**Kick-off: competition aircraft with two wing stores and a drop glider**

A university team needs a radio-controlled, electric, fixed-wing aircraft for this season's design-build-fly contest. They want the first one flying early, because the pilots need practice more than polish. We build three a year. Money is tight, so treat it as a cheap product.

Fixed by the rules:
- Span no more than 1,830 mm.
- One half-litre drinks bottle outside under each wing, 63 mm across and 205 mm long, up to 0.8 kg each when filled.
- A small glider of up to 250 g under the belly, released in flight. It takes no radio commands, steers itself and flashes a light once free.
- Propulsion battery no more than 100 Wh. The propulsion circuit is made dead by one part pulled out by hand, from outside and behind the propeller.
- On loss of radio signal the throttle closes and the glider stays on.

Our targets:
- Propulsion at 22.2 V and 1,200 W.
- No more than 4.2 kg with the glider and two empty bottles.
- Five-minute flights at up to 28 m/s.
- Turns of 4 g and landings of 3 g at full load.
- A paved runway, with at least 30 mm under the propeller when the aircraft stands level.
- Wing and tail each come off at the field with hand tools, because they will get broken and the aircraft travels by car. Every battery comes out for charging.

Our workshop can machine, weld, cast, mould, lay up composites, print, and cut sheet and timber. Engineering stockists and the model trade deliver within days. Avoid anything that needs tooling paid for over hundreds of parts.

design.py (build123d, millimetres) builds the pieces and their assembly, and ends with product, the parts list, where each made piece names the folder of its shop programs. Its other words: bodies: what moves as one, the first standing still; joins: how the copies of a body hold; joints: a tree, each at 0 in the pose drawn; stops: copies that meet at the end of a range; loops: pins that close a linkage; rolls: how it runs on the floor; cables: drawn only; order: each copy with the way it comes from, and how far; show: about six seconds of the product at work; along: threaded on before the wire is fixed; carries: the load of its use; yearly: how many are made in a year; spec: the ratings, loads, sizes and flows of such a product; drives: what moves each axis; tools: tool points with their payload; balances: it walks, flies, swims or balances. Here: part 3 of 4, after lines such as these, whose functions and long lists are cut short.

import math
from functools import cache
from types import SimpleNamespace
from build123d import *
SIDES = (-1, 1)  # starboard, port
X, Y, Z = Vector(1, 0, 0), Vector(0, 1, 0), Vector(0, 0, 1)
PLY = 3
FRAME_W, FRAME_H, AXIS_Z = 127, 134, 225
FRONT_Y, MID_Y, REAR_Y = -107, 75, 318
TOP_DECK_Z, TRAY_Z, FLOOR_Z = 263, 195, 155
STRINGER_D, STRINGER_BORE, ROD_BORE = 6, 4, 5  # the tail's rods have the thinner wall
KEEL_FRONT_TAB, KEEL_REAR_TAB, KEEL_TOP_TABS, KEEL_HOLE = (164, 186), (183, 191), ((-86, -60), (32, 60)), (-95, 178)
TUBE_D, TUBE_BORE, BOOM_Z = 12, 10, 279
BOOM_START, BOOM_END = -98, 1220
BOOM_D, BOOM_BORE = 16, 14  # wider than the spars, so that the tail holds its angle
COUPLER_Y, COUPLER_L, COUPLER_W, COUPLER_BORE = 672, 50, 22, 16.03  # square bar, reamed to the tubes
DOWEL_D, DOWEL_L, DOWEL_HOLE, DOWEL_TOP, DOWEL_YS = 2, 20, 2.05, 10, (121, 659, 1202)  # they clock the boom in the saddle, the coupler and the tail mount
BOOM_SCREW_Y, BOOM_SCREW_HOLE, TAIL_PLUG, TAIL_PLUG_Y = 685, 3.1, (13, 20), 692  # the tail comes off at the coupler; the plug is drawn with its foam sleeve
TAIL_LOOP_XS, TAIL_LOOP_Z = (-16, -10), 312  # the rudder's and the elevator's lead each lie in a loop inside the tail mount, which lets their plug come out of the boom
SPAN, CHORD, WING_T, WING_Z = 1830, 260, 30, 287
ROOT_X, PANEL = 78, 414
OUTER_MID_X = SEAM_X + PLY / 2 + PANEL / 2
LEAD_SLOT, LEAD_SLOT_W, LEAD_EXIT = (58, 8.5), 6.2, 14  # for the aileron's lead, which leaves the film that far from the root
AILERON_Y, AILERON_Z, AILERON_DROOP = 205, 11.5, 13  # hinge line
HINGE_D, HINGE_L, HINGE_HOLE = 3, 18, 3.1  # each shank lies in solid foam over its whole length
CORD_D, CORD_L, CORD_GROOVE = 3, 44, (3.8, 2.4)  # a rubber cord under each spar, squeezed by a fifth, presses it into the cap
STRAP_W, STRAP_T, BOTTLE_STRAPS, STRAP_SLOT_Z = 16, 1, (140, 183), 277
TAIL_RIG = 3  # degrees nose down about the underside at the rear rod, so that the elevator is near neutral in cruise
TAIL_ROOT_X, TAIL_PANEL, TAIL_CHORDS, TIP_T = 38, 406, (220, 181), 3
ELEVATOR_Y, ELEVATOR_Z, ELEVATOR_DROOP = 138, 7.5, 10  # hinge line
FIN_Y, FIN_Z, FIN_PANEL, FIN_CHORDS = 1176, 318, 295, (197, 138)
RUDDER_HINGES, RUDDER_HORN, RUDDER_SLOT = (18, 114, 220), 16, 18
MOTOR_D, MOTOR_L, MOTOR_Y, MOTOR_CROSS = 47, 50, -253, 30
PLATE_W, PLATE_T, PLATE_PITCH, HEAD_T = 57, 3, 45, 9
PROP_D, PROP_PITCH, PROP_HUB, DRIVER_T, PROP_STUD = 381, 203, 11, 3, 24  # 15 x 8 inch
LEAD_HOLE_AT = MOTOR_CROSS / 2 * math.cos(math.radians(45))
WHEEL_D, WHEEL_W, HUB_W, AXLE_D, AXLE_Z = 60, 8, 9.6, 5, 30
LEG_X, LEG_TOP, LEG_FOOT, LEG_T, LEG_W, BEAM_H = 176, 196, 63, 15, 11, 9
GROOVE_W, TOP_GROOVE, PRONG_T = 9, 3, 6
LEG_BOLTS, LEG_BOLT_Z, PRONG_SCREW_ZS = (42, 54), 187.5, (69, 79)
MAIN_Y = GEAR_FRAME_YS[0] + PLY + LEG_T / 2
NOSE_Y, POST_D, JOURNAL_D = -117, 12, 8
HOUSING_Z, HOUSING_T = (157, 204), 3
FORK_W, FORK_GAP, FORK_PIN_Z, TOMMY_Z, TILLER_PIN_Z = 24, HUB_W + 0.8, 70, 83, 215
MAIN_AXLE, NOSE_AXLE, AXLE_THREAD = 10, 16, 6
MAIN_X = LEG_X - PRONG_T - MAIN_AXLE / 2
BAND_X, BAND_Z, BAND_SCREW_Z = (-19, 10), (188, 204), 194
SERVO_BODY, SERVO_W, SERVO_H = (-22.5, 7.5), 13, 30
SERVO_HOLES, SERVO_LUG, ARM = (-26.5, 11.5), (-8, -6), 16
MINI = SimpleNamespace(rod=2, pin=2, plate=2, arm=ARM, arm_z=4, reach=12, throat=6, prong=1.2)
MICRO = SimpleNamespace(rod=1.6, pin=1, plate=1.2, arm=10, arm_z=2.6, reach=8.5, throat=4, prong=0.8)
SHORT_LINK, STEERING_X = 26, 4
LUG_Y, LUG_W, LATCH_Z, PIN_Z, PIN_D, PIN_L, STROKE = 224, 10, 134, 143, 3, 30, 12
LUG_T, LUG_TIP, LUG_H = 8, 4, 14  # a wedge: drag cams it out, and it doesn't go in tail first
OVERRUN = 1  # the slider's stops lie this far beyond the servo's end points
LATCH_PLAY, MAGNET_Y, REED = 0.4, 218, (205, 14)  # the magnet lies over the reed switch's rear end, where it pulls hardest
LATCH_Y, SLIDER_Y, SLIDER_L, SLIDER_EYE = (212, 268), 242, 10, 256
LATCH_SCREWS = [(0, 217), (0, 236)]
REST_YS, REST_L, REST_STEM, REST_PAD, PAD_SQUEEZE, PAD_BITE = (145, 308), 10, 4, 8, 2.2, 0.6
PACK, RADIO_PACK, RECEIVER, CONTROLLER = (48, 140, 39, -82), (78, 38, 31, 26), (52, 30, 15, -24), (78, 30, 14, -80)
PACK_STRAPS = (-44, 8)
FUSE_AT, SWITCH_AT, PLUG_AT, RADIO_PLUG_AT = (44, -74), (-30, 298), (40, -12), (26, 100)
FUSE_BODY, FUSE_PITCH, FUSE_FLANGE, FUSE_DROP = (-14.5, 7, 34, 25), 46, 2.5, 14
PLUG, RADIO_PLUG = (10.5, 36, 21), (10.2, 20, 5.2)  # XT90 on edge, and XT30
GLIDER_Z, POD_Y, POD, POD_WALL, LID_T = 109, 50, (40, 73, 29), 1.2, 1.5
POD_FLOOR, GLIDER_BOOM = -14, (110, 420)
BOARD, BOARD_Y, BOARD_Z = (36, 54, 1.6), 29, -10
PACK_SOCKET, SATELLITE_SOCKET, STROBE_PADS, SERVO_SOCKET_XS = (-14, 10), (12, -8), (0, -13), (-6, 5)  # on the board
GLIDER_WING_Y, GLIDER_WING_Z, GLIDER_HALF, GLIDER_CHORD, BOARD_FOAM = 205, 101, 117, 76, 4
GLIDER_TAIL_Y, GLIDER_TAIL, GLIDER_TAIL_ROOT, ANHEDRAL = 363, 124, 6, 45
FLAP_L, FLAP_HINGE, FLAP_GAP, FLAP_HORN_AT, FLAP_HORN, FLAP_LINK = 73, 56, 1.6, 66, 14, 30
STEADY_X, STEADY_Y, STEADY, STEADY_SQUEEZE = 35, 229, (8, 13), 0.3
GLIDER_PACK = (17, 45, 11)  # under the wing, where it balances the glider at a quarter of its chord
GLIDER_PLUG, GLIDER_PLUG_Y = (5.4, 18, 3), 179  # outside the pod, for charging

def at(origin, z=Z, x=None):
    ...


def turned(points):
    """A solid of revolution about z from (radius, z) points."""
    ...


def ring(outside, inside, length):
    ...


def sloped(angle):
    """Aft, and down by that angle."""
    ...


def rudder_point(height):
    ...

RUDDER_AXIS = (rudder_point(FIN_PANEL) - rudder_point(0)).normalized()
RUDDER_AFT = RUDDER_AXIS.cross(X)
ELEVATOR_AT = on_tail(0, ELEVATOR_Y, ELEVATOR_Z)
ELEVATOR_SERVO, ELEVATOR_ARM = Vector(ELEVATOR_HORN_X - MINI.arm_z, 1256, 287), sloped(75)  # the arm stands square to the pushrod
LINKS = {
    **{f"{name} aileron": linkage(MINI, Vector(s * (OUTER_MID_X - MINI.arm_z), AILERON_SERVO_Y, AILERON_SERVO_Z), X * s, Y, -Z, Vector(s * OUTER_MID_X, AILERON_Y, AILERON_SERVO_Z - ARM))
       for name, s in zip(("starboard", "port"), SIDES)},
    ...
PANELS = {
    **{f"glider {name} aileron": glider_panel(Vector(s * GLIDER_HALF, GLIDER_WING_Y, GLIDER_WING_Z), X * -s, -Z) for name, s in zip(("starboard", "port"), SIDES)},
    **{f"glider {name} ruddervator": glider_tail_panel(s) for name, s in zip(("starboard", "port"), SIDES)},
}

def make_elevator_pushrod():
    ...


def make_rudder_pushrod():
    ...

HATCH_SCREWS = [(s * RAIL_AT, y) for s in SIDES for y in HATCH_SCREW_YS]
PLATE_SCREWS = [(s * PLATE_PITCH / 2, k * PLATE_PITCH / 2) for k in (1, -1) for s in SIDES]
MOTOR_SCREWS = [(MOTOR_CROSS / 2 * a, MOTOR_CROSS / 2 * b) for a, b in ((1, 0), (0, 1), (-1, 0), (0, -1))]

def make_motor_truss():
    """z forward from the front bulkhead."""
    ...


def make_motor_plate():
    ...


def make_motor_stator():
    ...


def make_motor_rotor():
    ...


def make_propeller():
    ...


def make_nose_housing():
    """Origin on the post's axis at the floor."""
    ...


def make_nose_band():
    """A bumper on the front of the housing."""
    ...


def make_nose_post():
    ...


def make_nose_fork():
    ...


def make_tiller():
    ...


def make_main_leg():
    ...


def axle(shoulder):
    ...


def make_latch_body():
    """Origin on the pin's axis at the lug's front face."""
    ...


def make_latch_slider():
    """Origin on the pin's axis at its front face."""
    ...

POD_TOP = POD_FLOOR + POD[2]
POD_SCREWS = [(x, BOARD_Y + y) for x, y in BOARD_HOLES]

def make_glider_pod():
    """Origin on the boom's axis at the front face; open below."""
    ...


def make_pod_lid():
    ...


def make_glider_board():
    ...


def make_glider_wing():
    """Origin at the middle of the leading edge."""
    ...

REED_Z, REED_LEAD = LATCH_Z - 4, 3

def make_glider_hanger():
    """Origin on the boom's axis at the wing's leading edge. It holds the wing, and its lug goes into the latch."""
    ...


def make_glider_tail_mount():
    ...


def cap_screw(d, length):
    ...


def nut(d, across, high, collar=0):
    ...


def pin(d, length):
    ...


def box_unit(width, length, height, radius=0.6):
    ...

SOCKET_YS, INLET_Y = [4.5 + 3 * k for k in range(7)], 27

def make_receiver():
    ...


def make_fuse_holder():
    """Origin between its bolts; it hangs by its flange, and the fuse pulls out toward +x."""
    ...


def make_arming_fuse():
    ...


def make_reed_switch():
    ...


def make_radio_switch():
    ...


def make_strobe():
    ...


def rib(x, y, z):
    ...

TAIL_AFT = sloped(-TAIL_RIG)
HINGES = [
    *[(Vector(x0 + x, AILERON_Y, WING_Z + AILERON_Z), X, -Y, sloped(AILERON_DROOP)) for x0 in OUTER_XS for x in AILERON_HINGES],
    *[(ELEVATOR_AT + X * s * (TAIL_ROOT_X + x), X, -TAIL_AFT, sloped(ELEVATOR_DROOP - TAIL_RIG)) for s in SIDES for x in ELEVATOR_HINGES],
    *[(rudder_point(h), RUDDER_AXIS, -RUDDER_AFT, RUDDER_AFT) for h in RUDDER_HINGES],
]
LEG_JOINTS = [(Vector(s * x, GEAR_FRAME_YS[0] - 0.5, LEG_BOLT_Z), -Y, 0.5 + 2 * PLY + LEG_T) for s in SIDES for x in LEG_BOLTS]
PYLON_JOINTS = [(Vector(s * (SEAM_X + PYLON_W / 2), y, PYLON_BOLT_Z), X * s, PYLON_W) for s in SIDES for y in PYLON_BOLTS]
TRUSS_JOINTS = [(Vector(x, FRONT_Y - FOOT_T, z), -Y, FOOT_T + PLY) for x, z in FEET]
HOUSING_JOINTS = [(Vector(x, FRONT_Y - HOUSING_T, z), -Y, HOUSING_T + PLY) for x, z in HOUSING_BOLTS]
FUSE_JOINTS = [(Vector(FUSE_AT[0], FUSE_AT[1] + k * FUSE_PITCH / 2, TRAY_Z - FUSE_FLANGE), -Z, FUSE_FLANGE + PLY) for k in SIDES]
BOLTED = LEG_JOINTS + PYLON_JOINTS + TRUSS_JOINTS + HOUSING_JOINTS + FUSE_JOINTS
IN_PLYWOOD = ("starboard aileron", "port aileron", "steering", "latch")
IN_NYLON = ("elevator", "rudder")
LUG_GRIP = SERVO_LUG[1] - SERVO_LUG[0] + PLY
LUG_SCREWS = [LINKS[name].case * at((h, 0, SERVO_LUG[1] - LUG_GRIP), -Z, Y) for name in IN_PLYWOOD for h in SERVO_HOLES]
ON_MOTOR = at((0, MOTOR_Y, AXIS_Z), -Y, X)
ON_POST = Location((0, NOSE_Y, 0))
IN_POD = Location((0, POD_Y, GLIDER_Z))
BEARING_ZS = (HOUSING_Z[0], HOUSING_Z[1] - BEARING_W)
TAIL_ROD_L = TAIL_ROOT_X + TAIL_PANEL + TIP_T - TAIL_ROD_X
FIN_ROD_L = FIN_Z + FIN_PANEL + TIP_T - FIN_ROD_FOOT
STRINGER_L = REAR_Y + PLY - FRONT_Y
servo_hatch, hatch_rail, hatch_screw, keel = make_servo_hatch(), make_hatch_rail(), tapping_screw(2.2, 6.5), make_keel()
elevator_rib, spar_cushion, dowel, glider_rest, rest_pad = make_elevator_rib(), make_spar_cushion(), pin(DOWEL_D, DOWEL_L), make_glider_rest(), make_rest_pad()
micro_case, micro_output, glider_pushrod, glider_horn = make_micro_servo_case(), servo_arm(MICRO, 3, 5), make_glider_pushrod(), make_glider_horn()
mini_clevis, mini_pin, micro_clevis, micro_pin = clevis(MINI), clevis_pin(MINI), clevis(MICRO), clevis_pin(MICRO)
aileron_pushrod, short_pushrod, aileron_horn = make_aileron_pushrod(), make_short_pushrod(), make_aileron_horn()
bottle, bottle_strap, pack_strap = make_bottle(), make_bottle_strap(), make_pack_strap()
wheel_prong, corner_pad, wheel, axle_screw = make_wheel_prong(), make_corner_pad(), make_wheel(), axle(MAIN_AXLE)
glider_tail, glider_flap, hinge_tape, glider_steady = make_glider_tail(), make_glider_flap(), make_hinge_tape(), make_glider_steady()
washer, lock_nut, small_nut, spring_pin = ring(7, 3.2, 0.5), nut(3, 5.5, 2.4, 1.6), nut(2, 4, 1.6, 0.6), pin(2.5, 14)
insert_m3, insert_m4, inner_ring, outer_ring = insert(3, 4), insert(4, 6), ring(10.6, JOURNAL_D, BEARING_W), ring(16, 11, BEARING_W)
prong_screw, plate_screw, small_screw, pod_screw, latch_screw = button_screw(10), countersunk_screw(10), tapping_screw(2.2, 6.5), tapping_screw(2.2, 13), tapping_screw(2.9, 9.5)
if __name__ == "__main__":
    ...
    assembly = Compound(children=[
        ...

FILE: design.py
        *[LINKS[name].rod * aileron_pushrod for name in ("starboard aileron", "port aileron")],  # Aileron pushrod
        LINKS["elevator"].rod * make_elevator_pushrod(),  # Elevator pushrod-1
        LINKS["rudder"].rod * make_rudder_pushrod(),  # Rudder pushrod-1
        *[LINKS[name].rod * short_pushrod for name in ("steering", "latch")],  # Short pushrod
        *[place * mini_clevis for link in LINKS.values() for place in link.clevises],  # Clevis
        *[place * mini_pin for link in LINKS.values() for place in link.clevises],  # Clevis pin
        *[place * cap_screw(2, 8) for place in LUG_SCREWS],  # Servo screw
        *[place * at((0, 0, -LUG_GRIP), -Z, X) * small_nut for place in LUG_SCREWS],  # Servo nut
        *[LINKS[name].case * Location((h, 0, SERVO_LUG[1])) * small_screw for name in IN_NYLON for h in SERVO_HOLES],  # Small screw
        ON_POST * at((BAND_X[0] - 2, 0, BAND_SCREW_Z), -X) * small_screw,  # Small screw-5
        *[at((s * (OUTER_MID_X + x), y, WING_Z), -Z) * hatch_screw for s in SIDES for x, y in HATCH_SCREWS],  # Hatch screw
        at((0, FRONT_Y, AXIS_Z), -Y, X) * make_motor_truss(),  # Motor truss-1
        ON_MOTOR * Location((0, 0, -PLATE_T)) * make_motor_plate(),  # Motor plate-1
        *[ON_MOTOR * Location((x, y, 0)) * plate_screw for x, y in PLATE_SCREWS],  # Plate screw
        ON_MOTOR * make_motor_stator(),  # Motor stator-1
        ON_MOTOR * Location((LEAD_HOLE_AT, LEAD_HOLE_AT, -8)) * ring(9.9, 8, 8),  # Lead sleeve-1
        ON_MOTOR * make_motor_rotor(),  # Motor rotor-1
        *[ON_MOTOR * at((x, y, -PLATE_T), -Z) * cap_screw(4, 10) for x, y in MOTOR_SCREWS],  # Motor screw
        ON_MOTOR * Location((0, 0, MOTOR_L + DRIVER_T), 75) * make_propeller(),  # Propeller-1
        ON_MOTOR * Location((0, 0, MOTOR_L + DRIVER_T + PROP_HUB)) * ring(16, 8.4, 1.6),  # Propeller washer-1
        ON_MOTOR * Location((0, 0, MOTOR_L + DRIVER_T + PROP_HUB + 1.6)) * nut(8, 13, 6.8, 2.4),  # Propeller nut-1
        ON_POST * make_nose_housing(),  # Nose housing-1
        ON_POST * make_nose_band(),  # Nose band-1
        *[ON_POST * Location((0, 0, z)) * outer_ring for z in BEARING_ZS],  # Bearing outer ring
        *[ON_POST * Location((0, 0, z)) * inner_ring for z in BEARING_ZS],  # Bearing inner ring
        ON_POST * make_nose_post(),  # Nose post-1
        ON_POST * make_nose_fork(),  # Nose fork-1
        ON_POST * make_tiller(),  # Tiller-1
        *[ON_POST * at((0, -7, z), Y) * spring_pin for z in (FORK_PIN_Z, TILLER_PIN_Z)],  # Spring pin
        ON_POST * at((-FORK_GAP / 2, 0, AXLE_Z), X) * insert_m4,  # Insert M4-5
        ON_POST * at((-FORK_GAP / 2, 0, AXLE_Z), X) * axle(NOSE_AXLE),  # Nose axle-1
        at((0, MAIN_Y + LEG_T / 2, LEG_TOP), -Y, X) * make_main_leg(),  # Main leg-1
        *[at((s * LEG_X, MAIN_Y, LEG_TOP), Y * -s, X * s) * corner_pad for s in SIDES],  # Corner pad
        *[at((s * (LEG_X - PRONG_T), MAIN_Y, AXLE_Z), X * s, Y * s) * wheel_prong for s in SIDES],  # Wheel prong
        *[at((s * LEG_X, MAIN_Y, z), X * s) * prong_screw for s in SIDES for z in PRONG_SCREW_ZS],  # Prong screw
        *[at((s * (LEG_X - PRONG_T), MAIN_Y, AXLE_Z), X * -s) * axle_screw for s in SIDES],  # Axle screw
        *[at((x, y, AXLE_Z), X) * wheel for x, y in ((-MAIN_X, MAIN_Y), (MAIN_X, MAIN_Y), (0, NOSE_Y))],  # Wheel
        *[at(head, way) * cap_screw(3, 30) for head, way, _ in LEG_JOINTS + PYLON_JOINTS],  # Long bolt
        *[at(head, way) * cap_screw(3, 14) for head, way, _ in TRUSS_JOINTS],  # Truss bolt
        *[at(head, way) * cap_screw(3, 12) for head, way, _ in HOUSING_JOINTS + FUSE_JOINTS],  # Short bolt
        *[at(head - way * grip, -way) * washer for head, way, grip in BOLTED],  # Washer
        *[at(head, -way) * washer for head, way, _ in LEG_JOINTS],  # Washer
        *[at(head - way * (grip + 0.5), -way) * lock_nut for head, way, grip in BOLTED],  # Lock nut
        Location((0, LUG_Y, PIN_Z)) * make_latch_body(),  # Latch body-1
        Location((0, SLIDER_Y, PIN_Z)) * make_latch_slider(),  # Latch slider-1
        at((0, SLIDER_Y + 8, PIN_Z), -Y) * pin(PIN_D, PIN_L),  # Latch pin-1
        *[Location((x, y, FLOOR_Z + PLY)) * latch_screw for x, y in LATCH_SCREWS],  # Latch screw
        Location((0, MAGNET_Y, LATCH_Z)) * turned([(0, 0), (3, 0), (3, 3), (0, 3)]),  # Magnet-1
        *[Location((0, y, GLIDER_Z)) * glider_rest for y in REST_YS],  # Glider rest
        *[Location((0, y, GLIDER_Z)) * rest_pad for y in REST_YS],  # Rest pad
        Location((0, PACK[3], TRAY_Z - PACK[2])) * box_unit(*PACK[:3]),  # Flight pack-1
        *[at((0, y + STRAP_W, TRAY_Z), -Y, X) * pack_strap for y in PACK_STRAPS],  # Pack strap
        Location((0, RADIO_PACK[3], TRAY_Z + PLY)) * box_unit(*RADIO_PACK[:3]),  # Radio pack-1
        Location((0, RECEIVER[3], TRAY_Z + PLY)) * make_receiver(),  # Receiver-1
        Location((0, CONTROLLER[3], TRAY_Z + PLY)) * box_unit(*CONTROLLER[:3]),  # Speed controller-1
        Location((*PLUG_AT, TRAY_Z - PLUG[2])) * box_unit(*PLUG, 2.5),  # Pack plug-1
        Location((*RADIO_PLUG_AT, TRAY_Z + PLY)) * box_unit(*RADIO_PLUG, 1.2),  # Radio plug-1
        Location((*FUSE_AT, TRAY_Z)) * make_fuse_holder(),  # Fuse holder-1
        Location((*FUSE_AT, TRAY_Z)) * make_arming_fuse(),  # Arming fuse-1
        Location((*SWITCH_AT, TOP_DECK_Z + PLY), 90) * make_radio_switch(),  # Radio switch-1
        at((0, GLIDER_BOOM[0], GLIDER_Z), Y) * ring(STRINGER_D, STRINGER_BORE, GLIDER_BOOM[1] - GLIDER_BOOM[0]),  # Glider boom-1
        IN_POD * make_glider_pod(),  # Glider pod-1
        IN_POD * Location((0, 0, POD_FLOOR)) * make_pod_lid(),  # Pod lid-1
        IN_POD * Location((0, BOARD_Y, BOARD_Z)) * make_glider_board(),  # Glider board-1
        *[IN_POD * at((x, y, POD_FLOOR), -Z) * pod_screw for x, y in POD_SCREWS],  # Pod screw
        Location((0, GLIDER_WING_Y, GLIDER_WING_Z - GLIDER_PACK[2])) * box_unit(*GLIDER_PACK),  # Glider pack-1
        Location((0, GLIDER_PLUG_Y, GLIDER_WING_Z - GLIDER_PLUG[2])) * box_unit(*GLIDER_PLUG),  # Glider plug-1

        IN_POD * Location((12.5, 20, POD_TOP - POD_WALL - 6)) * box_unit(12, 17, 6),  # Satellite receiver-1
        IN_POD * at((0, 8.6, 0), -Y, X) * make_strobe(),  # Strobe-1
        Location((0, GLIDER_WING_Y, GLIDER_Z)) * make_glider_hanger(),  # Glider hanger-1
        at((0, REED[0], REED_Z), Y) * make_reed_switch(),  # Reed switch-1
        Location((0, GLIDER_WING_Y, GLIDER_WING_Z)) * make_glider_wing(),  # Glider wing-1
        *[rib(s * STEADY_X - STEADY[0] / 2, STEADY_Y, GLIDER_WING_Z + BOARD_FOAM) * glider_steady for s in SIDES],  # Glider steady
        Location((0, GLIDER_TAIL_Y, GLIDER_Z)) * make_glider_tail_mount(),  # Glider tail mount-1
        *[at(p.point(0, 0, -BOARD_FOAM * (Y.cross(p.inboard).dot(p.down) > 0)), Y.cross(p.inboard), Y) * glider_tail for p in list(PANELS.values())[2:]],  # Glider tail
        *[p.lay(FLAP_L / 2, FLAP_HINGE, -BOARD_FOAM) * glider_flap for p in PANELS.values()],  # Glider flap
        *[p.lay(30, FLAP_HINGE) * hinge_tape for p in PANELS.values()],  # Hinge tape
        *[p.lay(FLAP_HORN_AT, FLAP_HINGE) * glider_horn for p in PANELS.values()],  # Glider horn
        *[p.link.case * micro_case for p in PANELS.values()],  # Micro servo case
        *[p.link.arm * micro_output for p in PANELS.values()],  # Micro servo output
        *[p.link.rod * glider_pushrod for p in PANELS.values()],  # Glider pushrod
        *[place * micro_clevis for p in PANELS.values() for place in p.link.clevises],  # Micro clevis
        *[place * micro_pin for p in PANELS.values() for place in p.link.clevises],  # Micro clevis pin
    ])

# ---------------------------------------------------------------- product

BLUE, YELLOW, SAGE, PALE, NAVY, ORANGE, SILVER, GREY = "#9cc0d8", "#d6a300", "#7d958f", "#c2d6e3", "#3a58a0", "#dd7c00", "#cfcfcf", "#555555"
CARBON, FILM_GRAMS = 0.00155, 45  # grams a cubic millimetre, and a square metre


def c(name, *numbers):
    """Copies of a piece, by their numbers."""
    return [f"{name}-{n}" for n in numbers or (1,)]


def upto(name, last, first=1):
    return c(name, *range(first, last + 1))


def pair(name, n):
    return c(name, 2 * n - 1, 2 * n)


def made(material, finish, *names):
    return {name: {"folder": name.lower().replace(" ", "_"), "material": material, "finish": finish} for name in names}


def carbon(d, inside, length, kind="pultruded"):
    return {"bought": f"carbon fibre tube, {kind}, {d} x {inside}, {length:.0f} long", "material": "carbon fibre", "finish": f"{BLUE} paint", "grams": round(CARBON * math.pi / 4 * (d * d - inside * inside) * length, 1)}


def unit(name, finish, grams, material="ABS", **more):
    return {"bought": name, "material": material, "finish": finish, "grams": grams, **more}


def covering(length, girth):
    return unit(f"iron-on polyester covering film, {FILM_GRAMS} g/m2, {length} x {girth}", f"{BLUE} plastic", round(FILM_GRAMS * length * girth / 1e6, 1), "PET", flexible=True)


def clevis_unit(names, kind, grams):
    name = f"nylon clevis M{kind.rod}, self-locking thread, with its snap-in steel pin {kind.pin}"
    thread = {"male": False, "d": kind.rod, "pitch": {2: 0.4, 1.6: 0.35}[kind.rod], "from": [kind.reach, 0, 0], "to": [kind.throat, 0, 0]}
    return {names[0]: unit(name, "white plastic", grams[0], "PA6", threads=[thread]), names[1]: unit(name, "steel", grams[1], "steel")}


BOOM_TUBE = "roll-wrapped, high modulus 200 GPa, ground outside, cross-drilled"
MOTOR = "brushless outrunner motor 4120, 470 rpm/V, 22.2 V, 1200 W"
SERVO = "mini servo 30 x 13 x 30, metal gears 300:1, 7.4 V, 0.6 N m"
MICRO_SERVO = "sub-micro servo 20 x 8 x 17, 5 V, 0.06 N m"
HINGE = "pinned hinge point 3 x 36, nylon"

pieces = {
    **made("plywood", f"{YELLOW} paint", "Front bulkhead", "Main bulkhead", "Gear frame"),
    **made("plywood", f"{SAGE} paint", "Side rail"),
    **made("plywood", f"{PALE} paint", "Top deck", "Tray", "Floor"),
    **made("plywood", f"{BLUE} paint", "Keel", "End rib", "Servo hatch", "Elevator horn", "Elevator rib"),
    **made("plywood", "black paint", "Seam rib"),
    **made("plywood", "plywood", "Servo rib", "Hatch rail"),
    # wing and tail are of extruded polystyrene, the glider of paper-faced foam board
    **made("foam", f"{BLUE} plastic", "Inner panel", "Outer panel", "Aileron", "Starboard tailplane", "Port tailplane", "Tail tip", "Starboard elevator", "Port elevator",
           "Starboard fin half", "Port fin half", "Fin tip", "Rudder", "Glider wing", "Glider tail", "Glider flap", "Glider steady"),
    **made("PA12", f"{BLUE} plastic", "Boom cap", "Boom sleeve", "Wing saddle", "Wing cap", "Spar key", "Starboard pylon", "Port pylon", "Tail mount", "Aileron horn", "Rudder horn", "Motor truss",
           "Latch body", "Latch slider", "Glider rest", "Glider pod", "Pod lid", "Glider hanger", "Glider tail mount", "Glider horn"),
    **made("PA12", f"{NAVY} plastic", "Nose housing"),
    **made("PA12", f"{ORANGE} plastic", "Nose band", "Corner pad"),
    **made("PA12", f"{SILVER} plastic", "Tiller"),
    **made("PA12", "#707070 plastic", "Nose fork"),
    **made("aluminium 7075-T6", "aluminium", "Main leg", "Wheel prong"),
    **made("aluminium 7075-T6", f"{BLUE} anodised", "Nose post"),
    **made("aluminium 6061-T6", f"{BLUE} anodised", "Motor plate", "Boom coupler", "Elevator joiner"),
    **made("stainless steel 304", "stainless steel", "Aileron pushrod", "Elevator pushrod", "Rudder pushrod", "Short pushrod", "Glider pushrod"),
    **made("FR4", "green", "Glider board"),
    "Spar": carbon(TUBE_D, TUBE_BORE, SPAN, "roll-wrapped"), "Stringer": carbon(STRINGER_D, STRINGER_BORE, STRINGER_L),
    "Front boom": carbon(BOOM_D, BOOM_BORE, COUPLER_Y - BOOM_START, BOOM_TUBE), "Rear boom": carbon(BOOM_D, BOOM_BORE, BOOM_END - COUPLER_Y, BOOM_TUBE),
    "Tail rod": carbon(STRINGER_D, ROD_BORE, TAIL_ROD_L), "Fin rod": carbon(STRINGER_D, ROD_BORE, FIN_ROD_L),
    "Glider boom": carbon(STRINGER_D, STRINGER_BORE, GLIDER_BOOM[1] - GLIDER_BOOM[0]),
    "Inner film": covering(PANEL, 535), "Outer film": covering(PANEL, 420), "Aileron film": covering(PANEL, 110), "Fin film": covering(FIN_PANEL, 250), "Rudder film": covering(FIN_PANEL, 90),
    **{f"{side} {name} film": covering(TAIL_PANEL, girth) for side in ("Starboard", "Port") for name, girth in (("tail", 285), ("elevator", 125))},
    "Motor stator": unit(MOTOR, f"{BLUE} paint", 195, "aluminium", threads=[{"male": False, "d": 4, "pitch": 0.7, "from": [x, y, 0], "to": [x, y, 8]} for x, y in MOTOR_SCREWS]),
    "Motor rotor": unit(MOTOR, f"{BLUE} paint", 125, "steel", threads=[{"male": True, "d": 8, "pitch": 1.25, "from": [0, 0, MOTOR_L + DRIVER_T + PROP_STUD], "to": [0, 0, MOTOR_L + DRIVER_T + 8]}]),
    "Propeller": unit("electric propeller 15 x 8, 8 mm bore", "#4a4f54 plastic", 42, "PA6-GF30"),
    "Servo case": unit(SERVO, "#2b3440 plastic", 19), "Servo output": unit(SERVO, "white plastic", 2, "PA6"),
    "Micro servo case": unit(MICRO_SERVO, f"{BLUE} plastic", 3.5), "Micro servo output": unit(MICRO_SERVO, "white plastic", 0.3, "PA6"),
    "Hinge fork": unit(HINGE, "white plastic", 0.17, "PA6"), "Hinge tongue": unit(HINGE, "white plastic", 0.14, "PA6"),
    "Hinge tape": unit("hinge tape 12 x 0.1, self-adhesive", "clear", 0.1, "PET", flexible=True),
    **clevis_unit(("Clevis", "Clevis pin"), MINI, (0.2, 0.15)), **clevis_unit(("Micro clevis", "Micro clevis pin"), MICRO, (0.07, 0.03)),
    "Wheel": unit("model aircraft wheel 60 x 8, rubber tread on a nylon hub, 5 mm bore", f"{GREY} plastic", 18, "PA6"),
    **{name: unit(f"shoulder screw {AXLE_D} x {shoulder}, M4 x {AXLE_THREAD}, with locking patch", "steel", grams, "steel", threads=[{"male": True, "d": 4, "pitch": 0.7, "from": [0, 0, 0], "to": [0, 0, -AXLE_THREAD]}])
       for name, shoulder, grams in (("Axle screw", MAIN_AXLE, 4), ("Nose axle", NOSE_AXLE, 5))},
    "Rest pad": unit(f"sponge rubber pad {STRINGER_D} x {REST_L} x {REST_PAD}, self-adhesive", "black rubber", 0.1, "foam"), "Lead sleeve": unit("neoprene cable sleeve 8 x 8", "black rubber", 0.3, "rubber"),
    "Spar cushion": unit(f"rubber cord {CORD_D}, 70 Shore A, {CORD_L} long", "black rubber", 0.4, "rubber"),
    "Spring pin": unit("spring pin ISO 8752, 2.5 x 14", "blackened steel", 0.4, "spring steel"),
    # the bottles and the electrical units are drawn solid, with their own grams
    "Bottle": unit("PET bottle 0.5 l with its cap, empty", f"{BLUE} plastic", 22, "PET"),
    "Bottle strap": unit("hook-and-loop strap 16 x 250", f"{BLUE} fabric", 3, "fabric"), "Pack strap": unit("hook-and-loop strap 16 x 220", f"{BLUE} fabric", 3, "fabric"),
    "Flight pack": unit("lithium polymer pack 6S 22.2 V 4500 mAh 30 C with balance lead", f"{BLUE} plastic", 630),
    "Radio pack": unit("lithium polymer receiver pack 2S 7.4 V 2600 mAh with balance lead, and a protection board that reads its own thermistor", f"{BLUE} plastic", 130),
    "Glider pack": unit("lithium polymer pack 2S 7.4 V 300 mAh with balance lead, and a protection board that reads its own thermistor", "silver", 17),
    "Speed controller": unit("brushless speed controller 80 A, 6S, opto-coupled, with low-voltage and thermal cut-off", f"{BLUE} plastic", 72),
    "Receiver": unit("2.4 GHz receiver, 7 channels, 4 to 8.4 V, with failsafe and a 15 A servo bus on an XT30 inlet", f"{BLUE} plastic", 18),
    "Pack plug": unit("XT90 plug and socket, 90 A", "yellow plastic", 15, "PA6"), "Radio plug": unit("XT30 plug and socket, 15 A", "yellow plastic", 2, "PA6"),
    "Glider plug": unit("JST RCY plug and socket, 3 A", "red plastic", 0.6, "PA6"), "Tail plug": unit("round six-pin plug and socket 8 x 20, keyed, 3 A a pin, in a foam sleeve 13 across", "black plastic", 2, "PA6"),
    "Fuse holder": unit("surface holder for a MAXI blade fuse, 100 A", "black plastic", 18, "PA6"), "Arming fuse": unit("MAXI blade fuse 32 V 80 A", "red plastic", 6, "PA6"),
    "Satellite receiver": unit("satellite positioning module 12 x 17 with patch aerial, 3.3 V", "#b9a27a plastic", 3),
    "Reed switch": unit("reed switch 2.7 x 14, normally open", "clear", 0.2, "glass"),
    "Radio switch": {"bought": "SWITCH rocker"}, "Strobe": {"bought": "LED 5"}, "Magnet": {"bought": "MAGNET 6x3"},
    "Bearing outer ring": {"bought": "BEARING 688"}, "Bearing inner ring": {"bought": "BEARING 688"},
    "Latch pin": {"bought": f"ISO2338 {PIN_D}x{PIN_L}"}, "Boom dowel": {"bought": f"ISO2338 {DOWEL_D}x{DOWEL_L}"},
    # these machine screws take thread locker where they have no lock nut
    "Clamp screw": {"bought": "ISO4762 M4x12"}, "Lip screw": {"bought": "ISO4762 M3x8"}, "Motor screw": {"bought": "ISO4762 M4x10"}, "Servo screw": {"bought": "ISO4762 M2x8"},
    "Long bolt": {"bought": "ISO4762 M3x30"}, "Truss bolt": {"bought": "ISO4762 M3x14"}, "Short bolt": {"bought": "ISO4762 M3x12"}, "Boom screw": {"bought": "ISO4762 M3x25"},
    "Plate screw": {"bought": "ISO10642 M3x10"}, "Prong screw": {"bought": "ISO7380 M3x10"},
    "Small screw": {"bought": "TAPPING 2.2x6.5"}, "Hatch screw": {"bought": "TAPPING 2.2x6.5"}, "Pod screw": {"bought": "TAPPING 2.2x13"}, "Latch screw": {"bought": "TAPPING 2.9x9.5"},
    "Insert M3": {"bought": "INSERT M3x4"}, "Insert M4": {"bought": "INSERT M4x6"},
    "Washer": {"bought": "ISO7089 M3"}, "Lock nut": {"bought": "ISO10511 M3"}, "Servo nut": {"bought": "ISO10511 M2"},
    "Propeller washer": {"bought": "ISO7089 M8"}, "Propeller nut": {"bought": "ISO7040 M8"},
}

# each servo's channel: its pushrod, and the axis that it works with that axis's copies
CHANNELS = {
    "starboard aileron": ("Aileron pushrod-1", c("Aileron") + c("Aileron film") + c("Aileron horn") + upto("Hinge tongue", 3)),
    "port aileron": ("Aileron pushrod-2", c("Aileron", 2) + c("Aileron film", 2) + c("Aileron horn", 2) + upto("Hinge tongue", 6, 4)),
    "elevator": ("Elevator pushrod-1", c("Starboard elevator") + c("Port elevator") + c("Starboard elevator film") + c("Port elevator film")
                 + upto("Elevator rib", 2) + c("Elevator joiner") + c("Elevator horn") + upto("Hinge tongue", 12, 7)),
    "rudder": ("Rudder pushrod-1", c("Rudder") + c("Rudder film") + c("Rudder horn") + upto("Hinge tongue", 15, 13)),
    "steering": ("Short pushrod-1", c("Nose post") + c("Nose fork") + c("Tiller") + c("Nose axle") + c("Insert M4", 5) + upto("Spring pin", 2) + upto("Bearing inner ring", 2)),
    "latch": ("Short pushrod-2", c("Latch slider") + c("Latch pin")),
}
GLIDER = (c("Glider hanger") + c("Glider boom") + c("Glider pod") + c("Pod lid") + c("Glider board") + upto("Pod screw", 4) + c("Glider pack") + c("Glider plug") + c("Satellite receiver") + c("Strobe") + c("Reed switch")
          + c("Glider wing") + upto("Glider steady", 2) + c("Glider tail mount") + upto("Glider tail", 2) + upto("Hinge tape", 4) + upto("Micro servo case", 4))
WHEELS = {"starboard wheel": (-MAIN_X, MAIN_Y, "airframe"), "port wheel": (MAIN_X, MAIN_Y, "airframe"), "nose wheel": (0, NOSE_Y, "steering")}

bodies = {"airframe": c("Front bulkhead"), "propeller": c("Motor rotor") + c("Propeller") + c("Propeller washer") + c("Propeller nut"), "glider": GLIDER}
joints = [
    {"name": "propeller", "type": "hinge", "on": "airframe", "moves": "propeller", "at": [0, MOTOR_Y, AXIS_Z], "axis": -Y},
    {"name": "starboard aileron", "type": "hinge", "on": "airframe", "moves": "starboard aileron", "at": HINGES[1][0], "axis": X, "range": [-20, 20]},
    {"name": "port aileron", "type": "hinge", "on": "airframe", "moves": "port aileron", "at": HINGES[4][0], "axis": X, "range": [-20, 20]},
    {"name": "elevator", "type": "hinge", "on": "airframe", "moves": "elevator", "at": ELEVATOR_AT, "axis": X, "range": [-20, 20]},
    {"name": "rudder", "type": "hinge", "on": "airframe", "moves": "rudder", "at": rudder_point(RUDDER_HINGES[1]), "axis": RUDDER_AXIS, "range": [-25, 25]},
    {"name": "steering", "type": "hinge", "on": "airframe", "moves": "steering", "at": [0, NOSE_Y, HOUSING_Z[0]], "axis": Z, "range": [-25, 25]},
    {"name": "latch", "type": "slide", "on": "airframe", "moves": "latch", "at": [0, SLIDER_Y, PIN_Z], "axis": Y, "range": [-OVERRUN, STROKE + OVERRUN]},
    # in flight the glider falls free; its range here ends where it is clear of the latch and the rests
    {"name": "glider drop", "type": "slide", "on": "airframe", "moves": "glider", "at": [0, LUG_Y + LUG_T / 2, PIN_Z], "axis": -Z, "range": [0, 45], "after": {"latch": STROKE}, "comes_out": True, "lifted": True,
     "holds_by": ["Latch pin-1", "Glider hanger-1"]},
]
loops = []
drives = [{"joint": "propeller", "by": ["Motor stator-1", "Motor rotor-1"], "rated": 1.0, "peak": 1.3, "speed": 54000}]


def add_servo(name, link, kind, on, case, output, rod, rated, peak, speed):
    """The servo's arm and its pushrod close a loop with the axis; torque and speed are the servo's own."""
    bodies[f"{name} servo"], bodies[f"{name} pushrod"] = [output], rod
    # the arm's own travel is 60 each way and the pushrod swings less; the loop limits both, so they have no range
    joints.append({"name": f"{name} servo", "type": "hinge", "on": on, "moves": f"{name} servo", "at": link.servo, "axis": link.axis})
    joints.append({"name": f"{name} pushrod", "type": "hinge", "on": f"{name} servo", "moves": f"{name} pushrod", "at": link.pin, "axis": link.axis})
    loops.append({"between": [f"{name} pushrod", name], "at": link.eye, "axis": link.axis})
    joint = next(j for j in joints if j["name"] == name)
    if joint["type"] == "slide":
        gain, speed = 1000 / kind.arm, math.radians(speed) * kind.arm
    else:
        gain = (link.eye - Vector(*joint["at"])).cross(link.axis).length / kind.arm
        speed /= gain
    drives.append({"joint": name, "by": [case, output], "rated": round(rated * gain, 3), "peak": round(peak * gain, 3), "speed": round(speed)})


for n, (name, (rod, copies)) in enumerate(CHANNELS.items(), 1):
    bodies[name] = copies
    add_servo(name, LINKS[name], MINI, "airframe", f"Servo case-{n}", f"Servo output-{n}", [rod] + pair("Clevis", n) + pair("Clevis pin", n), 0.3, 0.6, 400)
for n, (name, panel) in enumerate(PANELS.items(), 1):
    bodies[name] = c("Glider flap", n) + c("Glider horn", n)
    joints.append({"name": name, "type": "hinge", "on": "glider", "moves": name, "at": panel.point(30, FLAP_HINGE), "axis": panel.down.cross(Y), "range": [-20, 20], "flexes": f"Hinge tape-{n}"})
    add_servo(name, panel.link, MICRO, "glider", f"Micro servo case-{n}", f"Micro servo output-{n}", c("Glider pushrod", n) + pair("Micro clevis", n) + pair("Micro clevis pin", n), 0.03, 0.06, 600)
for n, (name, (x, y, on)) in enumerate(WHEELS.items(), 1):
    bodies[name] = c("Wheel", n)
    joints.append({"name": name, "type": "hinge", "on": on, "moves": name, "at": [x, y, AXLE_Z], "axis": X})


def join(how, firsts, seconds):
    return [[a, b, how] for a in firsts for b in seconds]


FORMERS = c("Front bulkhead") + upto("Main bulkhead", 2) + upto("Gear frame", 2)
joins = [
    *join("glue", upto("Stringer", 6), FORMERS),
    *join("glue", upto("Side rail", 2) + c("Top deck") + c("Floor"), FORMERS[1:]), *join("glue", upto("Side rail", 2), c("Top deck")),
    *join("glue", c("Tray"), c("Front bulkhead") + c("Main bulkhead") + c("Gear frame")), *join("glue", upto("Keel", 2), c("Tray") + FORMERS[:2]),
    *join("glue", c("Boom cap"), c("Front bulkhead")), *join("glue", c("Wing saddle"), c("Main bulkhead")), *join("glue", c("Boom sleeve"), c("Main bulkhead", 2)),
    *join("glue", c("Front boom"), c("Boom cap") + c("Wing saddle") + c("Boom sleeve") + c("Boom coupler")), *join("glue", c("Rear boom"), c("Tail mount")),
    *join("glue", c("Boom dowel"), c("Wing saddle")), *join("glue", c("Boom dowel", 2), c("Boom coupler")), *join("glue", c("Boom dowel", 3), c("Tail mount")),
    # the knurled inserts are melted in
    *join("press", upto("Insert M4", 4) + upto("Insert M3", 4), c("Wing saddle")), *join("press", upto("Insert M3", 8, 5), c("Motor truss")), *join("press", c("Insert M4", 5), c("Nose fork")),
    # eight screws seat the cap on the saddle and so clamp the spars on their cushions; the whole wing lifts off when they are out
    *join("glue", upto("Spar", 2), c("Spar key") + upto("End rib", 4) + upto("Seam rib", 2) + upto("Inner panel", 2) + upto("Outer panel", 2)),
    *join("glue", upto("Tail rod", 4) + upto("Fin rod", 2), c("Tail mount")),
    *join("glue", upto("Fin rod", 2) + upto("Hinge fork", 15, 13) + c("Fin tip") + c("Fin film") + c("Tail mount"), c("Starboard fin half") + c("Port fin half")), *join("glue", c("Starboard fin half"), c("Port fin half")),
    *join("glue", upto("Hinge tongue", 15, 13) + c("Rudder horn") + c("Rudder film"), c("Rudder")),
    *join("glue", c("Elevator joiner"), upto("Elevator rib", 2) + c("Elevator horn")), *join("glue", c("Elevator horn"), c("Elevator rib", 2)),
    *join("glue", upto("Bearing outer ring", 2), c("Nose housing")), *join("glue", upto("Bearing inner ring", 2), c("Nose post")),
    # the spring pins are 2.8 across when free, and are drawn as fitted
    *join("press", upto("Spring pin", 2), c("Nose post")), *join("press", c("Spring pin"), c("Nose fork")), *join("press", c("Spring pin", 2), c("Tiller")),
    *join("glue", c("Latch pin"), c("Latch slider")), *join("glue", c("Magnet"), c("Latch body")), *join("glue", upto("Glider rest", 2), c("Floor")),
    *join("tie", upto("Pack strap", 2), c("Flight pack") + c("Tray")), *join("glue", c("Lead sleeve"), c("Motor plate")),
    # these sit on self-adhesive hook-and-loop pads and pull off by hand
    *join("glue", c("Flight pack") + c("Radio pack") + c("Receiver") + c("Speed controller"), c("Tray")), *join("glue", c("Glider pack"), c("Glider wing")),
    # only the sockets are glued down, and the packs' plugs pull out of them
    *join("glue", c("Pack plug") + c("Radio plug"), c("Tray")), *join("glue", c("Glider plug"), c("Glider hanger")),
    # the holder's contact springs grip the fuse's blades, and the switch's own ears snap under the deck
    *join("press", c("Arming fuse"), c("Fuse holder")), *join("press", c("Radio switch"), c("Top deck")),
    *join("glue", c("Glider boom"), c("Glider pod") + c("Glider hanger") + c("Glider tail mount")), *join("glue", c("Satellite receiver") + c("Strobe"), c("Glider pod")),
    *join("glue", c("Glider wing") + c("Reed switch"), c("Glider hanger")), *join("glue", upto("Glider steady", 2), c("Glider wing")), *join("glue", upto("Glider tail", 2), c("Glider tail mount")),
]
for n, side in ((1, "Starboard"), (2, "Port")):
    joins += [
        *join("glue", c("Inner film", n) + c("End rib", 2 * n - 1) + c("Seam rib", n), c("Inner panel", n)),
        *join("glue", c("Outer film", n) + c("End rib", 2 * n) + c("Seam rib", n) + pair("Hatch rail", n) + upto("Hinge fork", 3 * n, 3 * n - 2), c("Outer panel", n)),
        *join("glue", c("Servo rib", n), c("Servo hatch", n)),
        *join("glue", c("Aileron film", n) + c("Aileron horn", n) + upto("Hinge tongue", 3 * n, 3 * n - 2), c("Aileron", n)),
        *join("glue", pair("Tail rod", n) + c(f"{side} tail film") + c("Tail tip", n) + c("Tail mount") + upto("Hinge fork", 3 * n + 6, 3 * n + 4), c(f"{side} tailplane")),
        *join("glue", pair("Tail rod", n), c("Tail tip", n)),
        *join("glue", c(f"{side} elevator film") + c("Elevator rib", n) + upto("Hinge tongue", 3 * n + 6, 3 * n + 4), c(f"{side} elevator")),
        *join("tie", pair("Bottle strap", n), c("Bottle", n) + c(f"{side} pylon")), *join("glue", c("Corner pad", n), c("Main leg")), *join("glue", c("Rest pad", n), c("Glider rest", n)),
    ]
for n, panel in enumerate(c("Glider wing", 1, 1) + upto("Glider tail", 2), 1):
    joins += [*join("glue", c("Hinge tape", n) + c("Micro servo case", n), [panel]), *join("glue", c("Hinge tape", n) + c("Glider horn", n), c("Glider flap", n))]


def put(copies, way=None, travel=30, **more):
    return [{"put": copies, **({"from": way, "travel": travel} if way is not None else {}), **more}]


def group(name, steps, way=None, travel=30, **more):
    return [{"group": name, "steps": steps}] + put([f"@{name}"], way, travel, **more)


def bolt_up(screws, first, way, travel=35):
    """Bolts go in from the heads' side, then the washers and lock nuts that are numbered from first."""
    last = first + len(screws) - 1
    return put(screws, way, travel) + put(upto("Washer", last, first), -way, 10) + put(upto("Lock nut", last, first), -way, 10)


def fit_servo(n, name):
    link = LINKS[name]
    steps = put(c("Servo case", n) + c("Servo output", n), link.axis, 35)
    if name in IN_NYLON:
        k = 2 * IN_NYLON.index(name)
        return steps + put(c("Small screw", k + 1, k + 2), link.axis, 20)
    k = 2 * IN_PLYWOOD.index(name)
    way_in = [[0, 0, 3.5], [0, 15, 0]] if name == "steering" else [link.axis * 15]
    return steps + put(c("Servo screw", k + 1, k + 2), -link.axis, 25) + put(c("Servo nut", k + 1, k + 2), path=way_in)


def link_up(link, rod, clevises, way):
    """The clevises are screwed on the pushrod, and slid over arm and horn."""
    return group(rod, put([rod]) + put(clevises[:1], -link.along, 8) + put(clevises[1:], link.along, 8), way, 8)


def fit_pushrod(n, name, way, pins):
    return link_up(LINKS[name], CHANNELS[name][0], pair("Clevis", n), way) + put(pins, LINKS[name].axis, 8)


def fit_hinges(first, last, way):
    return [step for n in range(first, last + 1) for step in put(c("Hinge fork", n) + c("Hinge tongue", n), way, HINGE_L + 2)]


def cover(copies):
    """The film is wrapped round its core and ironed on."""
    return put(copies, in_place="wound")


def wing_half(n, s, side):
    name, out = f"{side.lower()} aileron", X * s
    servo = group(f"{name} servo", put(c("Servo rib", n)) + fit_servo(n, name) + put(c("Servo hatch", n), -Z, 15), -Z, 35)
    aileron = group(name, put(c("Aileron", n)) + cover(c("Aileron film", n)) + put(c("Aileron horn", n), -Z, 10), sloped(AILERON_DROOP), HINGE_L + 6)
    outer = (put(c("Outer panel", n)) + put(pair("Hatch rail", n), -Z, 10) + cover(c("Outer film", n)) + servo + put(upto("Hatch screw", 4 * n, 4 * n - 3), -Z, 10)
             + fit_hinges(3 * n - 2, 3 * n, Y) + aileron + fit_pushrod(n, name, -Z, pair("Clevis pin", n)))
    return (put(c("End rib", 2 * n - 1), out, 850) + group(f"{side} inner wing", put(c("Inner panel", n)) + cover(c("Inner film", n)), out, 850) + put(c("Seam rib", n), out, 430)
            + group(f"{side} outer wing", outer, out, 430) + put(c("End rib", 2 * n), out, 10))


def store(n, s, side):
    return (put(c(f"{side} pylon"), -Z, 20) + bolt_up(c("Long bolt", 2 * n + 3, 2 * n + 4), 2 * n + 3, X * s) + put(c("Bottle", n), -Z, 20)
            + put(pair("Bottle strap", n), in_place="tied"))


def tail_half(n, s, side):
    return put(pair("Tail rod", n), X * s, 40) + put(c(f"{side} tailplane"), X * s, 420) + cover(c(f"{side} tail film")) + fit_hinges(3 * n + 4, 3 * n + 6, TAIL_AFT)


def glider_control(n, panel):
    flap = group(f"glider flap {n}", put(c("Glider flap", n)) + put(c("Glider horn", n), panel.down, 10), Y, 25)
    return (flap + put(c("Hinge tape", n), panel.down, 10) + put(c("Micro servo case", n) + c("Micro servo output", n), panel.down, 15)
            + link_up(panel.link, f"Glider pushrod-{n}", pair("Micro clevis", n), panel.down) + put(pair("Micro clevis pin", n), panel.inboard, 6))


panels = list(PANELS.values())
order = [
    *put(c("Gear frame", 2)),
    *group("main gear", put(c("Main leg")) + [step for n, s in zip((1, 2), SIDES) for step in (
        *put(c("Corner pad", n), Z, 15), *put(c("Wheel prong", n), X * s, 10), *put(pair("Prong screw", n), X * s, 15), *put(c("Wheel", n), -Z, 40), *put(c("Axle screw", n), X * -s, 20))], -Y, 20),
    *put(c("Gear frame"), -Y, 20), *put(upto("Washer", len(BOLTED) + 4, len(BOLTED) + 1), -Y, 10), *bolt_up(upto("Long bolt", 4), 1, -Y),
    *group("top deck", [*put(c("Top deck")), *put(c("Radio switch"), Z, 20)], Z, 70),
    *put(upto("Side rail", 2), -Y, 260), *put(c("Main bulkhead"), -Y, 10), *put(c("Main bulkhead", 2), Y, 10),
    *group("tray", [*put(c("Tray")), *put(upto("Keel", 2), -Z, 10), *put(c("Fuse holder"), -Z, 25), *bolt_up(c("Short bolt", 5, 6), 17, -Z, 15), *put(c("Pack plug"), -Z, 10)], -Y, 300),
    *put(c("Radio plug"), Z, 10), *fit_servo(5, "steering"), *fit_pushrod(5, "steering", X, c("Clevis pin", 9)),
    *group("nose gear", [
        *put(c("Front bulkhead")),
        *group("nose housing", [
            *put(c("Nose housing")), *put(c("Bearing outer ring") + c("Bearing inner ring"), -Z, 10), *put(c("Bearing outer ring", 2) + c("Bearing inner ring", 2), Z, 10),
            *put(c("Nose band"), -Y, 20), *put(c("Small screw", 5), -X, 10),
            *group("nose leg", [*put(c("Nose post")), *put(c("Nose fork"), -Z, 15), *put(c("Spring pin"), -Y, 16), *put(c("Insert M4", 5), -X, 10), *put(c("Wheel", 3), -Z, 40), *put(c("Nose axle"), X, 26)], -Z, 70),
            *put(c("Tiller"), Z, 20), *put(c("Spring pin", 2), -Y, 16)], -Y, 20),
        *bolt_up(upto("Short bolt", 4), 13, -Y, 25),
        *group("motor mount", [
            *put(c("Motor truss")), *put(upto("Insert M3", 8, 5), -Y, 6),
            *group("motor", [*put(c("Motor plate")), *put(c("Lead sleeve"), Y, 10), *put(c("Motor stator") + c("Motor rotor"), -Y, 10), *put(upto("Motor screw", 4), Y, 12)], -Y, 10),
            *put(upto("Plate screw", 4), -Y, 12)], -Y, 40),
        *bolt_up(upto("Truss bolt", 4), 9, -Y, 50)], -Y, 15),
    *put(c("Clevis pin", 10), Z, 8),
    *group("floor", [
        *put(c("Floor")),
        *group("latch", [*put(c("Latch body")), *put(c("Magnet"), -Z, 5), *put(c("Latch slider"), -Z, 20), *put(c("Latch pin"), -Y, 42)], -Z, 10),
        *put(upto("Latch screw", 2), Z, 12), *fit_servo(6, "latch"), *put(upto("Glider rest", 2), -Z, 10), *put(upto("Rest pad", 2), -Z, 15)], -Z, 30),
    *put(c("Flight pack"), -Z, 45), *put(upto("Pack strap", 2), in_place="tied"), *put(c("Radio pack") + c("Receiver") + c("Speed controller"), Z, 100),
    *group("wing saddle", [*put(c("Wing saddle")), *put(upto("Insert M4", 4) + upto("Insert M3", 4), Z, 8)], path=[[0, 5, 0], [0, 0, 40]]),
    *put(c("Boom cap"), -Y, 20), *put(c("Boom sleeve"), Y, 10), *put(c("Front boom"), Y, 430), *put(c("Boom dowel"), path=[[0, 0, -28], [90, 0, 0]]), *put(upto("Stringer", 6), Y, 440),
    *put(upto("Spar cushion", 2), Z, 12), *group("spars", [*put(c("Spar")), *put(c("Spar key"), Y, 10), *put(c("Spar", 2), Y, 10)], Z, 15),
    *put(c("Wing cap"), Z, 15), *put(upto("Clamp screw", 4) + upto("Lip screw", 4), Z, 15),
    *wing_half(1, -1, "Starboard"), *wing_half(2, 1, "Port"),
    *put(c("Boom coupler"), Y, 30), *put(c("Boom dowel", 2), -Z, 23),
    *group("tail", [
        *put(c("Tail mount")), *put(c("Rear boom"), -Y, 40), *put(c("Boom dowel", 3), -Z, 25), *put(c("Tail plug"), -Y, 42), *fit_servo(3, "elevator"), *fit_servo(4, "rudder"),
        *tail_half(1, -1, "Starboard"), *tail_half(2, 1, "Port"),
        *group("elevator", [
            *put(c("Elevator joiner")), *put(c("Elevator horn"), X, 10), *put(c("Elevator rib"), -X, 5), *put(c("Elevator rib", 2), X, 5),
            *put(c("Starboard elevator"), -X, 5), *put(c("Port elevator"), X, 5), *cover(c("Starboard elevator film") + c("Port elevator film"))], sloped(ELEVATOR_DROOP - TAIL_RIG), HINGE_L + 6),
        *put(c("Tail tip"), -X, 5), *put(c("Tail tip", 2), X, 5), *fit_pushrod(3, "elevator", ELEVATOR_ARM, pair("Clevis pin", 3)),
        *group("fin", [
            *put(c("Port fin half")), *put(upto("Fin rod", 2), -X, 10), *fit_hinges(13, 15, -X), *put(c("Starboard fin half"), -X, 10), *cover(c("Fin film")), *put(c("Fin tip"), Z, 5)], Z, 40),
        *group("rudder", [*put(c("Rudder")), *cover(c("Rudder film")), *put(c("Rudder horn"), X, 25), *fit_pushrod(4, "rudder", -RUDDER_AFT, c("Clevis pin", 8))], RUDDER_AFT, HINGE_L + 6),
        *put(c("Clevis pin", 7), RUDDER_AXIS, 8)], Y, 30),
    *put(c("Boom screw"), -Z, 27),
    *store(1, -1, "Starboard"), *store(2, 1, "Port"),
    *group("glider", [
        *put(c("Glider hanger")), *put(c("Reed switch"), -Y, 20), *put(c("Glider boom"), Y, 150),
        *group("glider wing", [*put(c("Glider wing")), *put(upto("Glider steady", 2), Z, 10), *glider_control(1, panels[0]), *glider_control(2, panels[1])], -Z, 35),
        *put(c("Glider tail mount"), Y, 60),
        *[step for n in (1, 2) for step in group(f"glider tail {n}", [*put(c("Glider tail", n)), *glider_control(n + 2, panels[n + 1])], -panels[n + 1].inboard, 25)],
        *group("glider pod", [
            *put(c("Glider pod")), *put(c("Strobe"), path=[[0, 9, 0], [0, 0, -20]]), *put(c("Satellite receiver"), -Z, 30), *put(c("Glider board"), -Z, 10),
            *put(c("Pod lid"), -Z, 10), *put(upto("Pod screw", 4), -Z, 15)], -Y, 20), *put(c("Glider pack") + c("Glider plug"), -Z, 15)],
        -Z, 17, aside={"Latch pin-1": [0, STROKE, 0], "Latch slider-1": [0, STROKE, 0]}),
    *fit_pushrod(6, "latch", X, pair("Clevis pin", 6)),
    *put(c("Propeller"), -Y, 25), *put(c("Propeller washer"), -Y, 15), *put(c("Propeller nut"), -Y, 15), *put(c("Arming fuse"), X, 25),
]


SERVO_CORES = "black red white"
SOCKET_Z, SWITCH_FOOT = TRAY_Z + PLY + 8, TOP_DECK_Z + PLY - 17.1
PLUS_Z, MINUS_Z = (TRAY_Z - PLUG[2] / 2 + k * 5 for k in SIDES)
FUSE_END, CONTROLLER_END = FUSE_AT[1] + FUSE_BODY[2] / 2, CONTROLLER[3] + CONTROLLER[1]
RADIO_PLUS, RADIO_MINUS = (Vector(RADIO_PLUG_AT[0] + k * 2.5, RADIO_PLUG_AT[1], TRAY_Z + PLY + RADIO_PLUG[2] / 2) for k in SIDES)
GLIDER_PLUG_Z = GLIDER_WING_Z - GLIDER_PLUG[2] / 2


def lead(d, colours, *corners, body="airframe"):
    """One cable for each core of a lead. It goes in straight runs, and no core bends tighter than 3.3 diameters' radius."""
    points, colours = [Vector(p) for p in corners], colours.split()
    ways = [(b - a).normalized() for a, b in zip(points, points[1:])]
    spread = 0.52 * d / math.sin(math.pi / len(colours)) if len(colours) > 1 else 0
    through = [(points[0], ways[0], Plane(points[0], z_dir=ways[0]).x_dir)]
    for corner, u, v in zip(points[1:], ways, ways[1:]):
        back, side = (3.3 * d + spread) * math.tan(math.radians(u.get_angle(v)) / 2), through[-1][2]
        through += [(corner - u * back, u, side), (corner + v * back, v, side.rotate(Axis((0, 0, 0), u.cross(v)), u.get_angle(v)))]
    through.append((points[-1], ways[-1], through[-1][2]))
    return [{"d": d, "finish": f"{colour} rubber", "through": [[body, p + side.rotate(Axis((0, 0, 0), way), 360 * n / len(colours)) * spread, way] for p, way, side in through]}
            for n, colour in enumerate(colours)]


def on_case(link, *points):
    return [(link.case * Location(p)).position for p in points]


def pack_lead(y, z, contact):
    return (PACK[0] / 2, y, z), (PLUG_AT[0], y, z), (PLUG_AT[0], PLUG_AT[1] + PLUG[1], contact)


def to_inlet(z):
    y = RECEIVER[3] + INLET_Y
    return (41, y, z), (RECEIVER[0] / 2 + 7, y, z)


def phase_lead(x, angle):
    u, v = LEAD_HOLE_AT + 2.1 * math.cos(math.radians(angle)), AXIS_Z + LEAD_HOLE_AT + 2.1 * math.sin(math.radians(angle))
    return lead(3.5, "black", (x, -70, TRAY_Z + PLY + CONTROLLER[2]), (x, -70, 230), (x, -115, 230), (u, MOTOR_Y + 20, v), (u, MOTOR_Y, v))


def channel_lead(n, x, *corners, d=1.1, colours=SERVO_CORES):
    """From the receiver's socket n out to x, and on."""
    y = RECEIVER[3] + SOCKET_YS[n]
    return lead(d, colours, (RECEIVER[0] / 2 + 7, y, SOCKET_Z), (x, y, SOCKET_Z), *corners)


def tail_leads(n, s, loop_x, foot, inlet):
    """To the plug in the boom, and from it by a loop between the tailplane's rods to the servo; they pass either side of the dowels."""
    x, y, z, window, inside = 42.5 - 1.5 * s, RECEIVER[3] + SOCKET_YS[n], 255 - 1.5 * s, BOOM_START - 4.5, -2.75 * s
    loop = (loop_x, foot.Y, BOOM_Z), (loop_x, foot.Y, TAIL_LOOP_Z), (foot.X, foot.Y, TAIL_LOOP_Z), foot
    return (channel_lead(n, x, (x, y, 218), (x, -94, 218), (x, -94, z), (inside, window, z), (inside, window, BOOM_Z), (inside, TAIL_PLUG_Y, BOOM_Z)),
            lead(1.1, SERVO_CORES, (inside, TAIL_PLUG_Y + TAIL_PLUG[1], BOOM_Z), (inside, BOOM_END + 6, BOOM_Z), *loop, inlet))


def into_wing(s):
    x, y, z = s * (ROOT_X + PLY + LEAD_EXIT), LEAD_SLOT[0], WING_Z + 9
    return (s * 46, y, 250), (x, y, 250), (x, y, z), (s * (OUTER_MID_X - MINI.arm_z - SERVO_H), y, z)


def on_board(x, y, up=0):
    return Vector(x, POD_Y + BOARD_Y + y, GLIDER_Z + BOARD_Z + BOARD[2] + up)


def glider_lead(x, *corners, colours=SERVO_CORES):
    return lead(0.6, colours, on_board(x, BOARD[1] / 2, 1.4), on_board(x, 50, 1.4), *corners, body="glider")


# Rails
#   22.2 V, 55 A (70 A peak), flight pack: XT90 plug, 80 A arming fuse in the plus core, 80 A speed controller; 12 AWG, the two cores side by side and under 200 long.
#     The controller feeds the motor's three phases by 14 AWG. Pulling the fuse stops the propeller; on signal loss the receiver shuts the throttle and keeps the latch shut.
#   7.4 V, 2 A (7 A peak), radio pack: XT30 plug, rocker switch in the plus core, the receiver's XT30 inlet and 15 A bus; 18 AWG.
#     Each servo has its own driver and potentiometer, on a three-core lead of 24 AWG (1.2 A peak): socket 1 speed controller, 2 steering, 3 rudder, 4 elevator,
#     5 starboard aileron, 6 port aileron, 7 latch. The wing's leads unplug at the receiver, the tail's at the boom's coupler.
#   7.4 V, 0.5 A (1.2 A peak), glider pack: JST plug under the hanger, glider board J1, with its 2 A fuse and slide switch. The board gives 5 V, 2 A to the four sub-micro servos (J2, J3)
#     and the strobe (Q2), and 3.3 V, 0.1 A to its controller, its inertial sensor and the satellite receiver (J4). The reed switch (J3) opens as the glider leaves the latch's magnet.
#   Each pack unplugs and comes off for charging by its plug and its balance lead.
LEADS = [
    lead(4.5, "red", *pack_lead(46, 168, PLUS_Z)),
    lead(4.5, "black", *pack_lead(54, 174, MINUS_Z)),
    lead(4.5, "red", (*PLUG_AT, PLUS_Z), (PLUG_AT[0], FUSE_END, PLUS_Z)),
    lead(4.5, "red", (32, FUSE_END, 174), (32, -34.5, 174), (32, -34.5, 205), (32, CONTROLLER_END, 205)),
    lead(4.5, "black", (*PLUG_AT, MINUS_Z), (PLUG_AT[0], -26, MINUS_Z), (36.7, -42, 205), (36.7, CONTROLLER_END, 205)),
    *[phase_lead(x, angle) for x, angle in ((26, 210), (31, 90), (36, 330))],
    *[lead(2, colour, (p.X, RADIO_PACK[3] + RADIO_PACK[1], p.Z), p) for colour, p in (("red", RADIO_PLUS), ("black", RADIO_MINUS))],
    lead(2, "red", RADIO_PLUS + Y * RADIO_PLUG[1], RADIO_PLUS + Y * 32, (-42, 172, 218), (-42, SWITCH_AT[1] - 2, 218), (SWITCH_AT[0], SWITCH_AT[1] - 2, 238), (SWITCH_AT[0], SWITCH_AT[1] - 2, SWITCH_FOOT)),

    lead(2, "red", (SWITCH_AT[0], SWITCH_AT[1] + 2, SWITCH_FOOT), (SWITCH_AT[0], SWITCH_AT[1] + 2, 236), (38, 205, 232), (41, 66, 223), *to_inlet(SOCKET_Z + 2.5)),
    lead(2, "black", RADIO_MINUS + Y * RADIO_PLUG[1], RADIO_MINUS + Y * 30, (40.5, 130, 219), (41, 66, 219), *to_inlet(SOCKET_Z - 2.5)),
    channel_lead(0, 50, (50, -62, SOCKET_Z), (CONTROLLER[0] / 2, -62, SOCKET_Z)),
    channel_lead(1, 54, (54, -30, 190), (54, KEEL_HOLE[0], 190), (54, *KEEL_HOLE), (STEERING_X + SERVO_BODY[1], *KEEL_HOLE)),
    *tail_leads(2, 1, TAIL_LOOP_XS[0], *on_case(LINKS["rudder"], (SERVO_BODY[1] + 30, 0, -27), (SERVO_BODY[1], 0, -27))),
    *tail_leads(3, -1, TAIL_LOOP_XS[1], *on_case(LINKS["elevator"], (-16, 0, -SERVO_H - 5), (-16, 0, -SERVO_H))),
    channel_lead(4, 41, (41, RECEIVER[3] + SOCKET_YS[4], 218), (-46, RECEIVER[3] + SOCKET_YS[4], 218), *into_wing(-1)),
    channel_lead(5, 46, *into_wing(1)),
    channel_lead(6, 43.5, (43.5, 66, 216), (40, 215, 216), *on_case(LINKS["latch"], (-16, 0, -SERVO_H - 20), (-16, 0, -SERVO_H))),
    *[glider_lead(x, (x, 150, 97), (3 * x, 196, 97), *on_case(panel.link, (-28, 0, -13), (-16, 0, -13))) for x, panel in zip((SERVO_SOCKET_XS[0] - 1.5, SERVO_SOCKET_XS[1] + 0.5), panels[:2])],
    *[glider_lead(x, (math.copysign(5.5, x), 175, 100), (math.copysign(11, x), 198, 100), (math.copysign(11, x), 345, 100), *on_case(panel.link, (-30, 0, -13), (-16, 0, -13))) for x, panel in zip((SERVO_SOCKET_XS[0] + 1.5, SERVO_SOCKET_XS[1] - 2.5), panels[2:])],
    glider_lead(SERVO_SOCKET_XS[1] + 2.6, (7.6, 175, 118), (0, 195, REED_Z), (0, REED[0] - REED_LEAD, REED_Z), colours="black"),
    glider_lead(SERVO_SOCKET_XS[1] + 3.4, (8.4, 175, 118), (4.5, 200, REED_Z), (4.5, sum(REED) + REED_LEAD - 1, REED_Z), (0, sum(REED) + REED_LEAD - 1, REED_Z), colours="white"),
    lead(0.8, "red black", on_board(*PACK_SOCKET, 1), on_board(*PACK_SOCKET, 12), on_board(-8.5, 17, 12), on_board(-8.5, 28, 12), on_board(-13, 34, 7), on_board(-13, 34, -2), on_board(-1, 40, -2), on_board(-1, 55, -2),
         (0, 170, GLIDER_PLUG_Z), (0, GLIDER_PLUG_Y, GLIDER_PLUG_Z), body="glider"),
    lead(0.8, "red black", (0, GLIDER_PLUG_Y + GLIDER_PLUG[1], GLIDER_PLUG_Z), (0, GLIDER_WING_Y, GLIDER_PLUG_Z), body="glider"),
    *[lead(0.8, colour, (s * 1.25, POD_Y + 12.6, GLIDER_Z), (s * 1.25, on_board(*STROBE_PADS).Y, GLIDER_Z), on_board(s * 1.25, STROBE_PADS[1]), body="glider") for s, colour in zip(SIDES, ("black", "red"))],
    lead(0.6, "black red white yellow", on_board(*SATELLITE_SOCKET, POD_TOP - POD_WALL - 6 - BOARD_Z - BOARD[2]), on_board(*SATELLITE_SOCKET, 1), body="glider"),
]
cables = [core for cores in LEADS for core in cores]
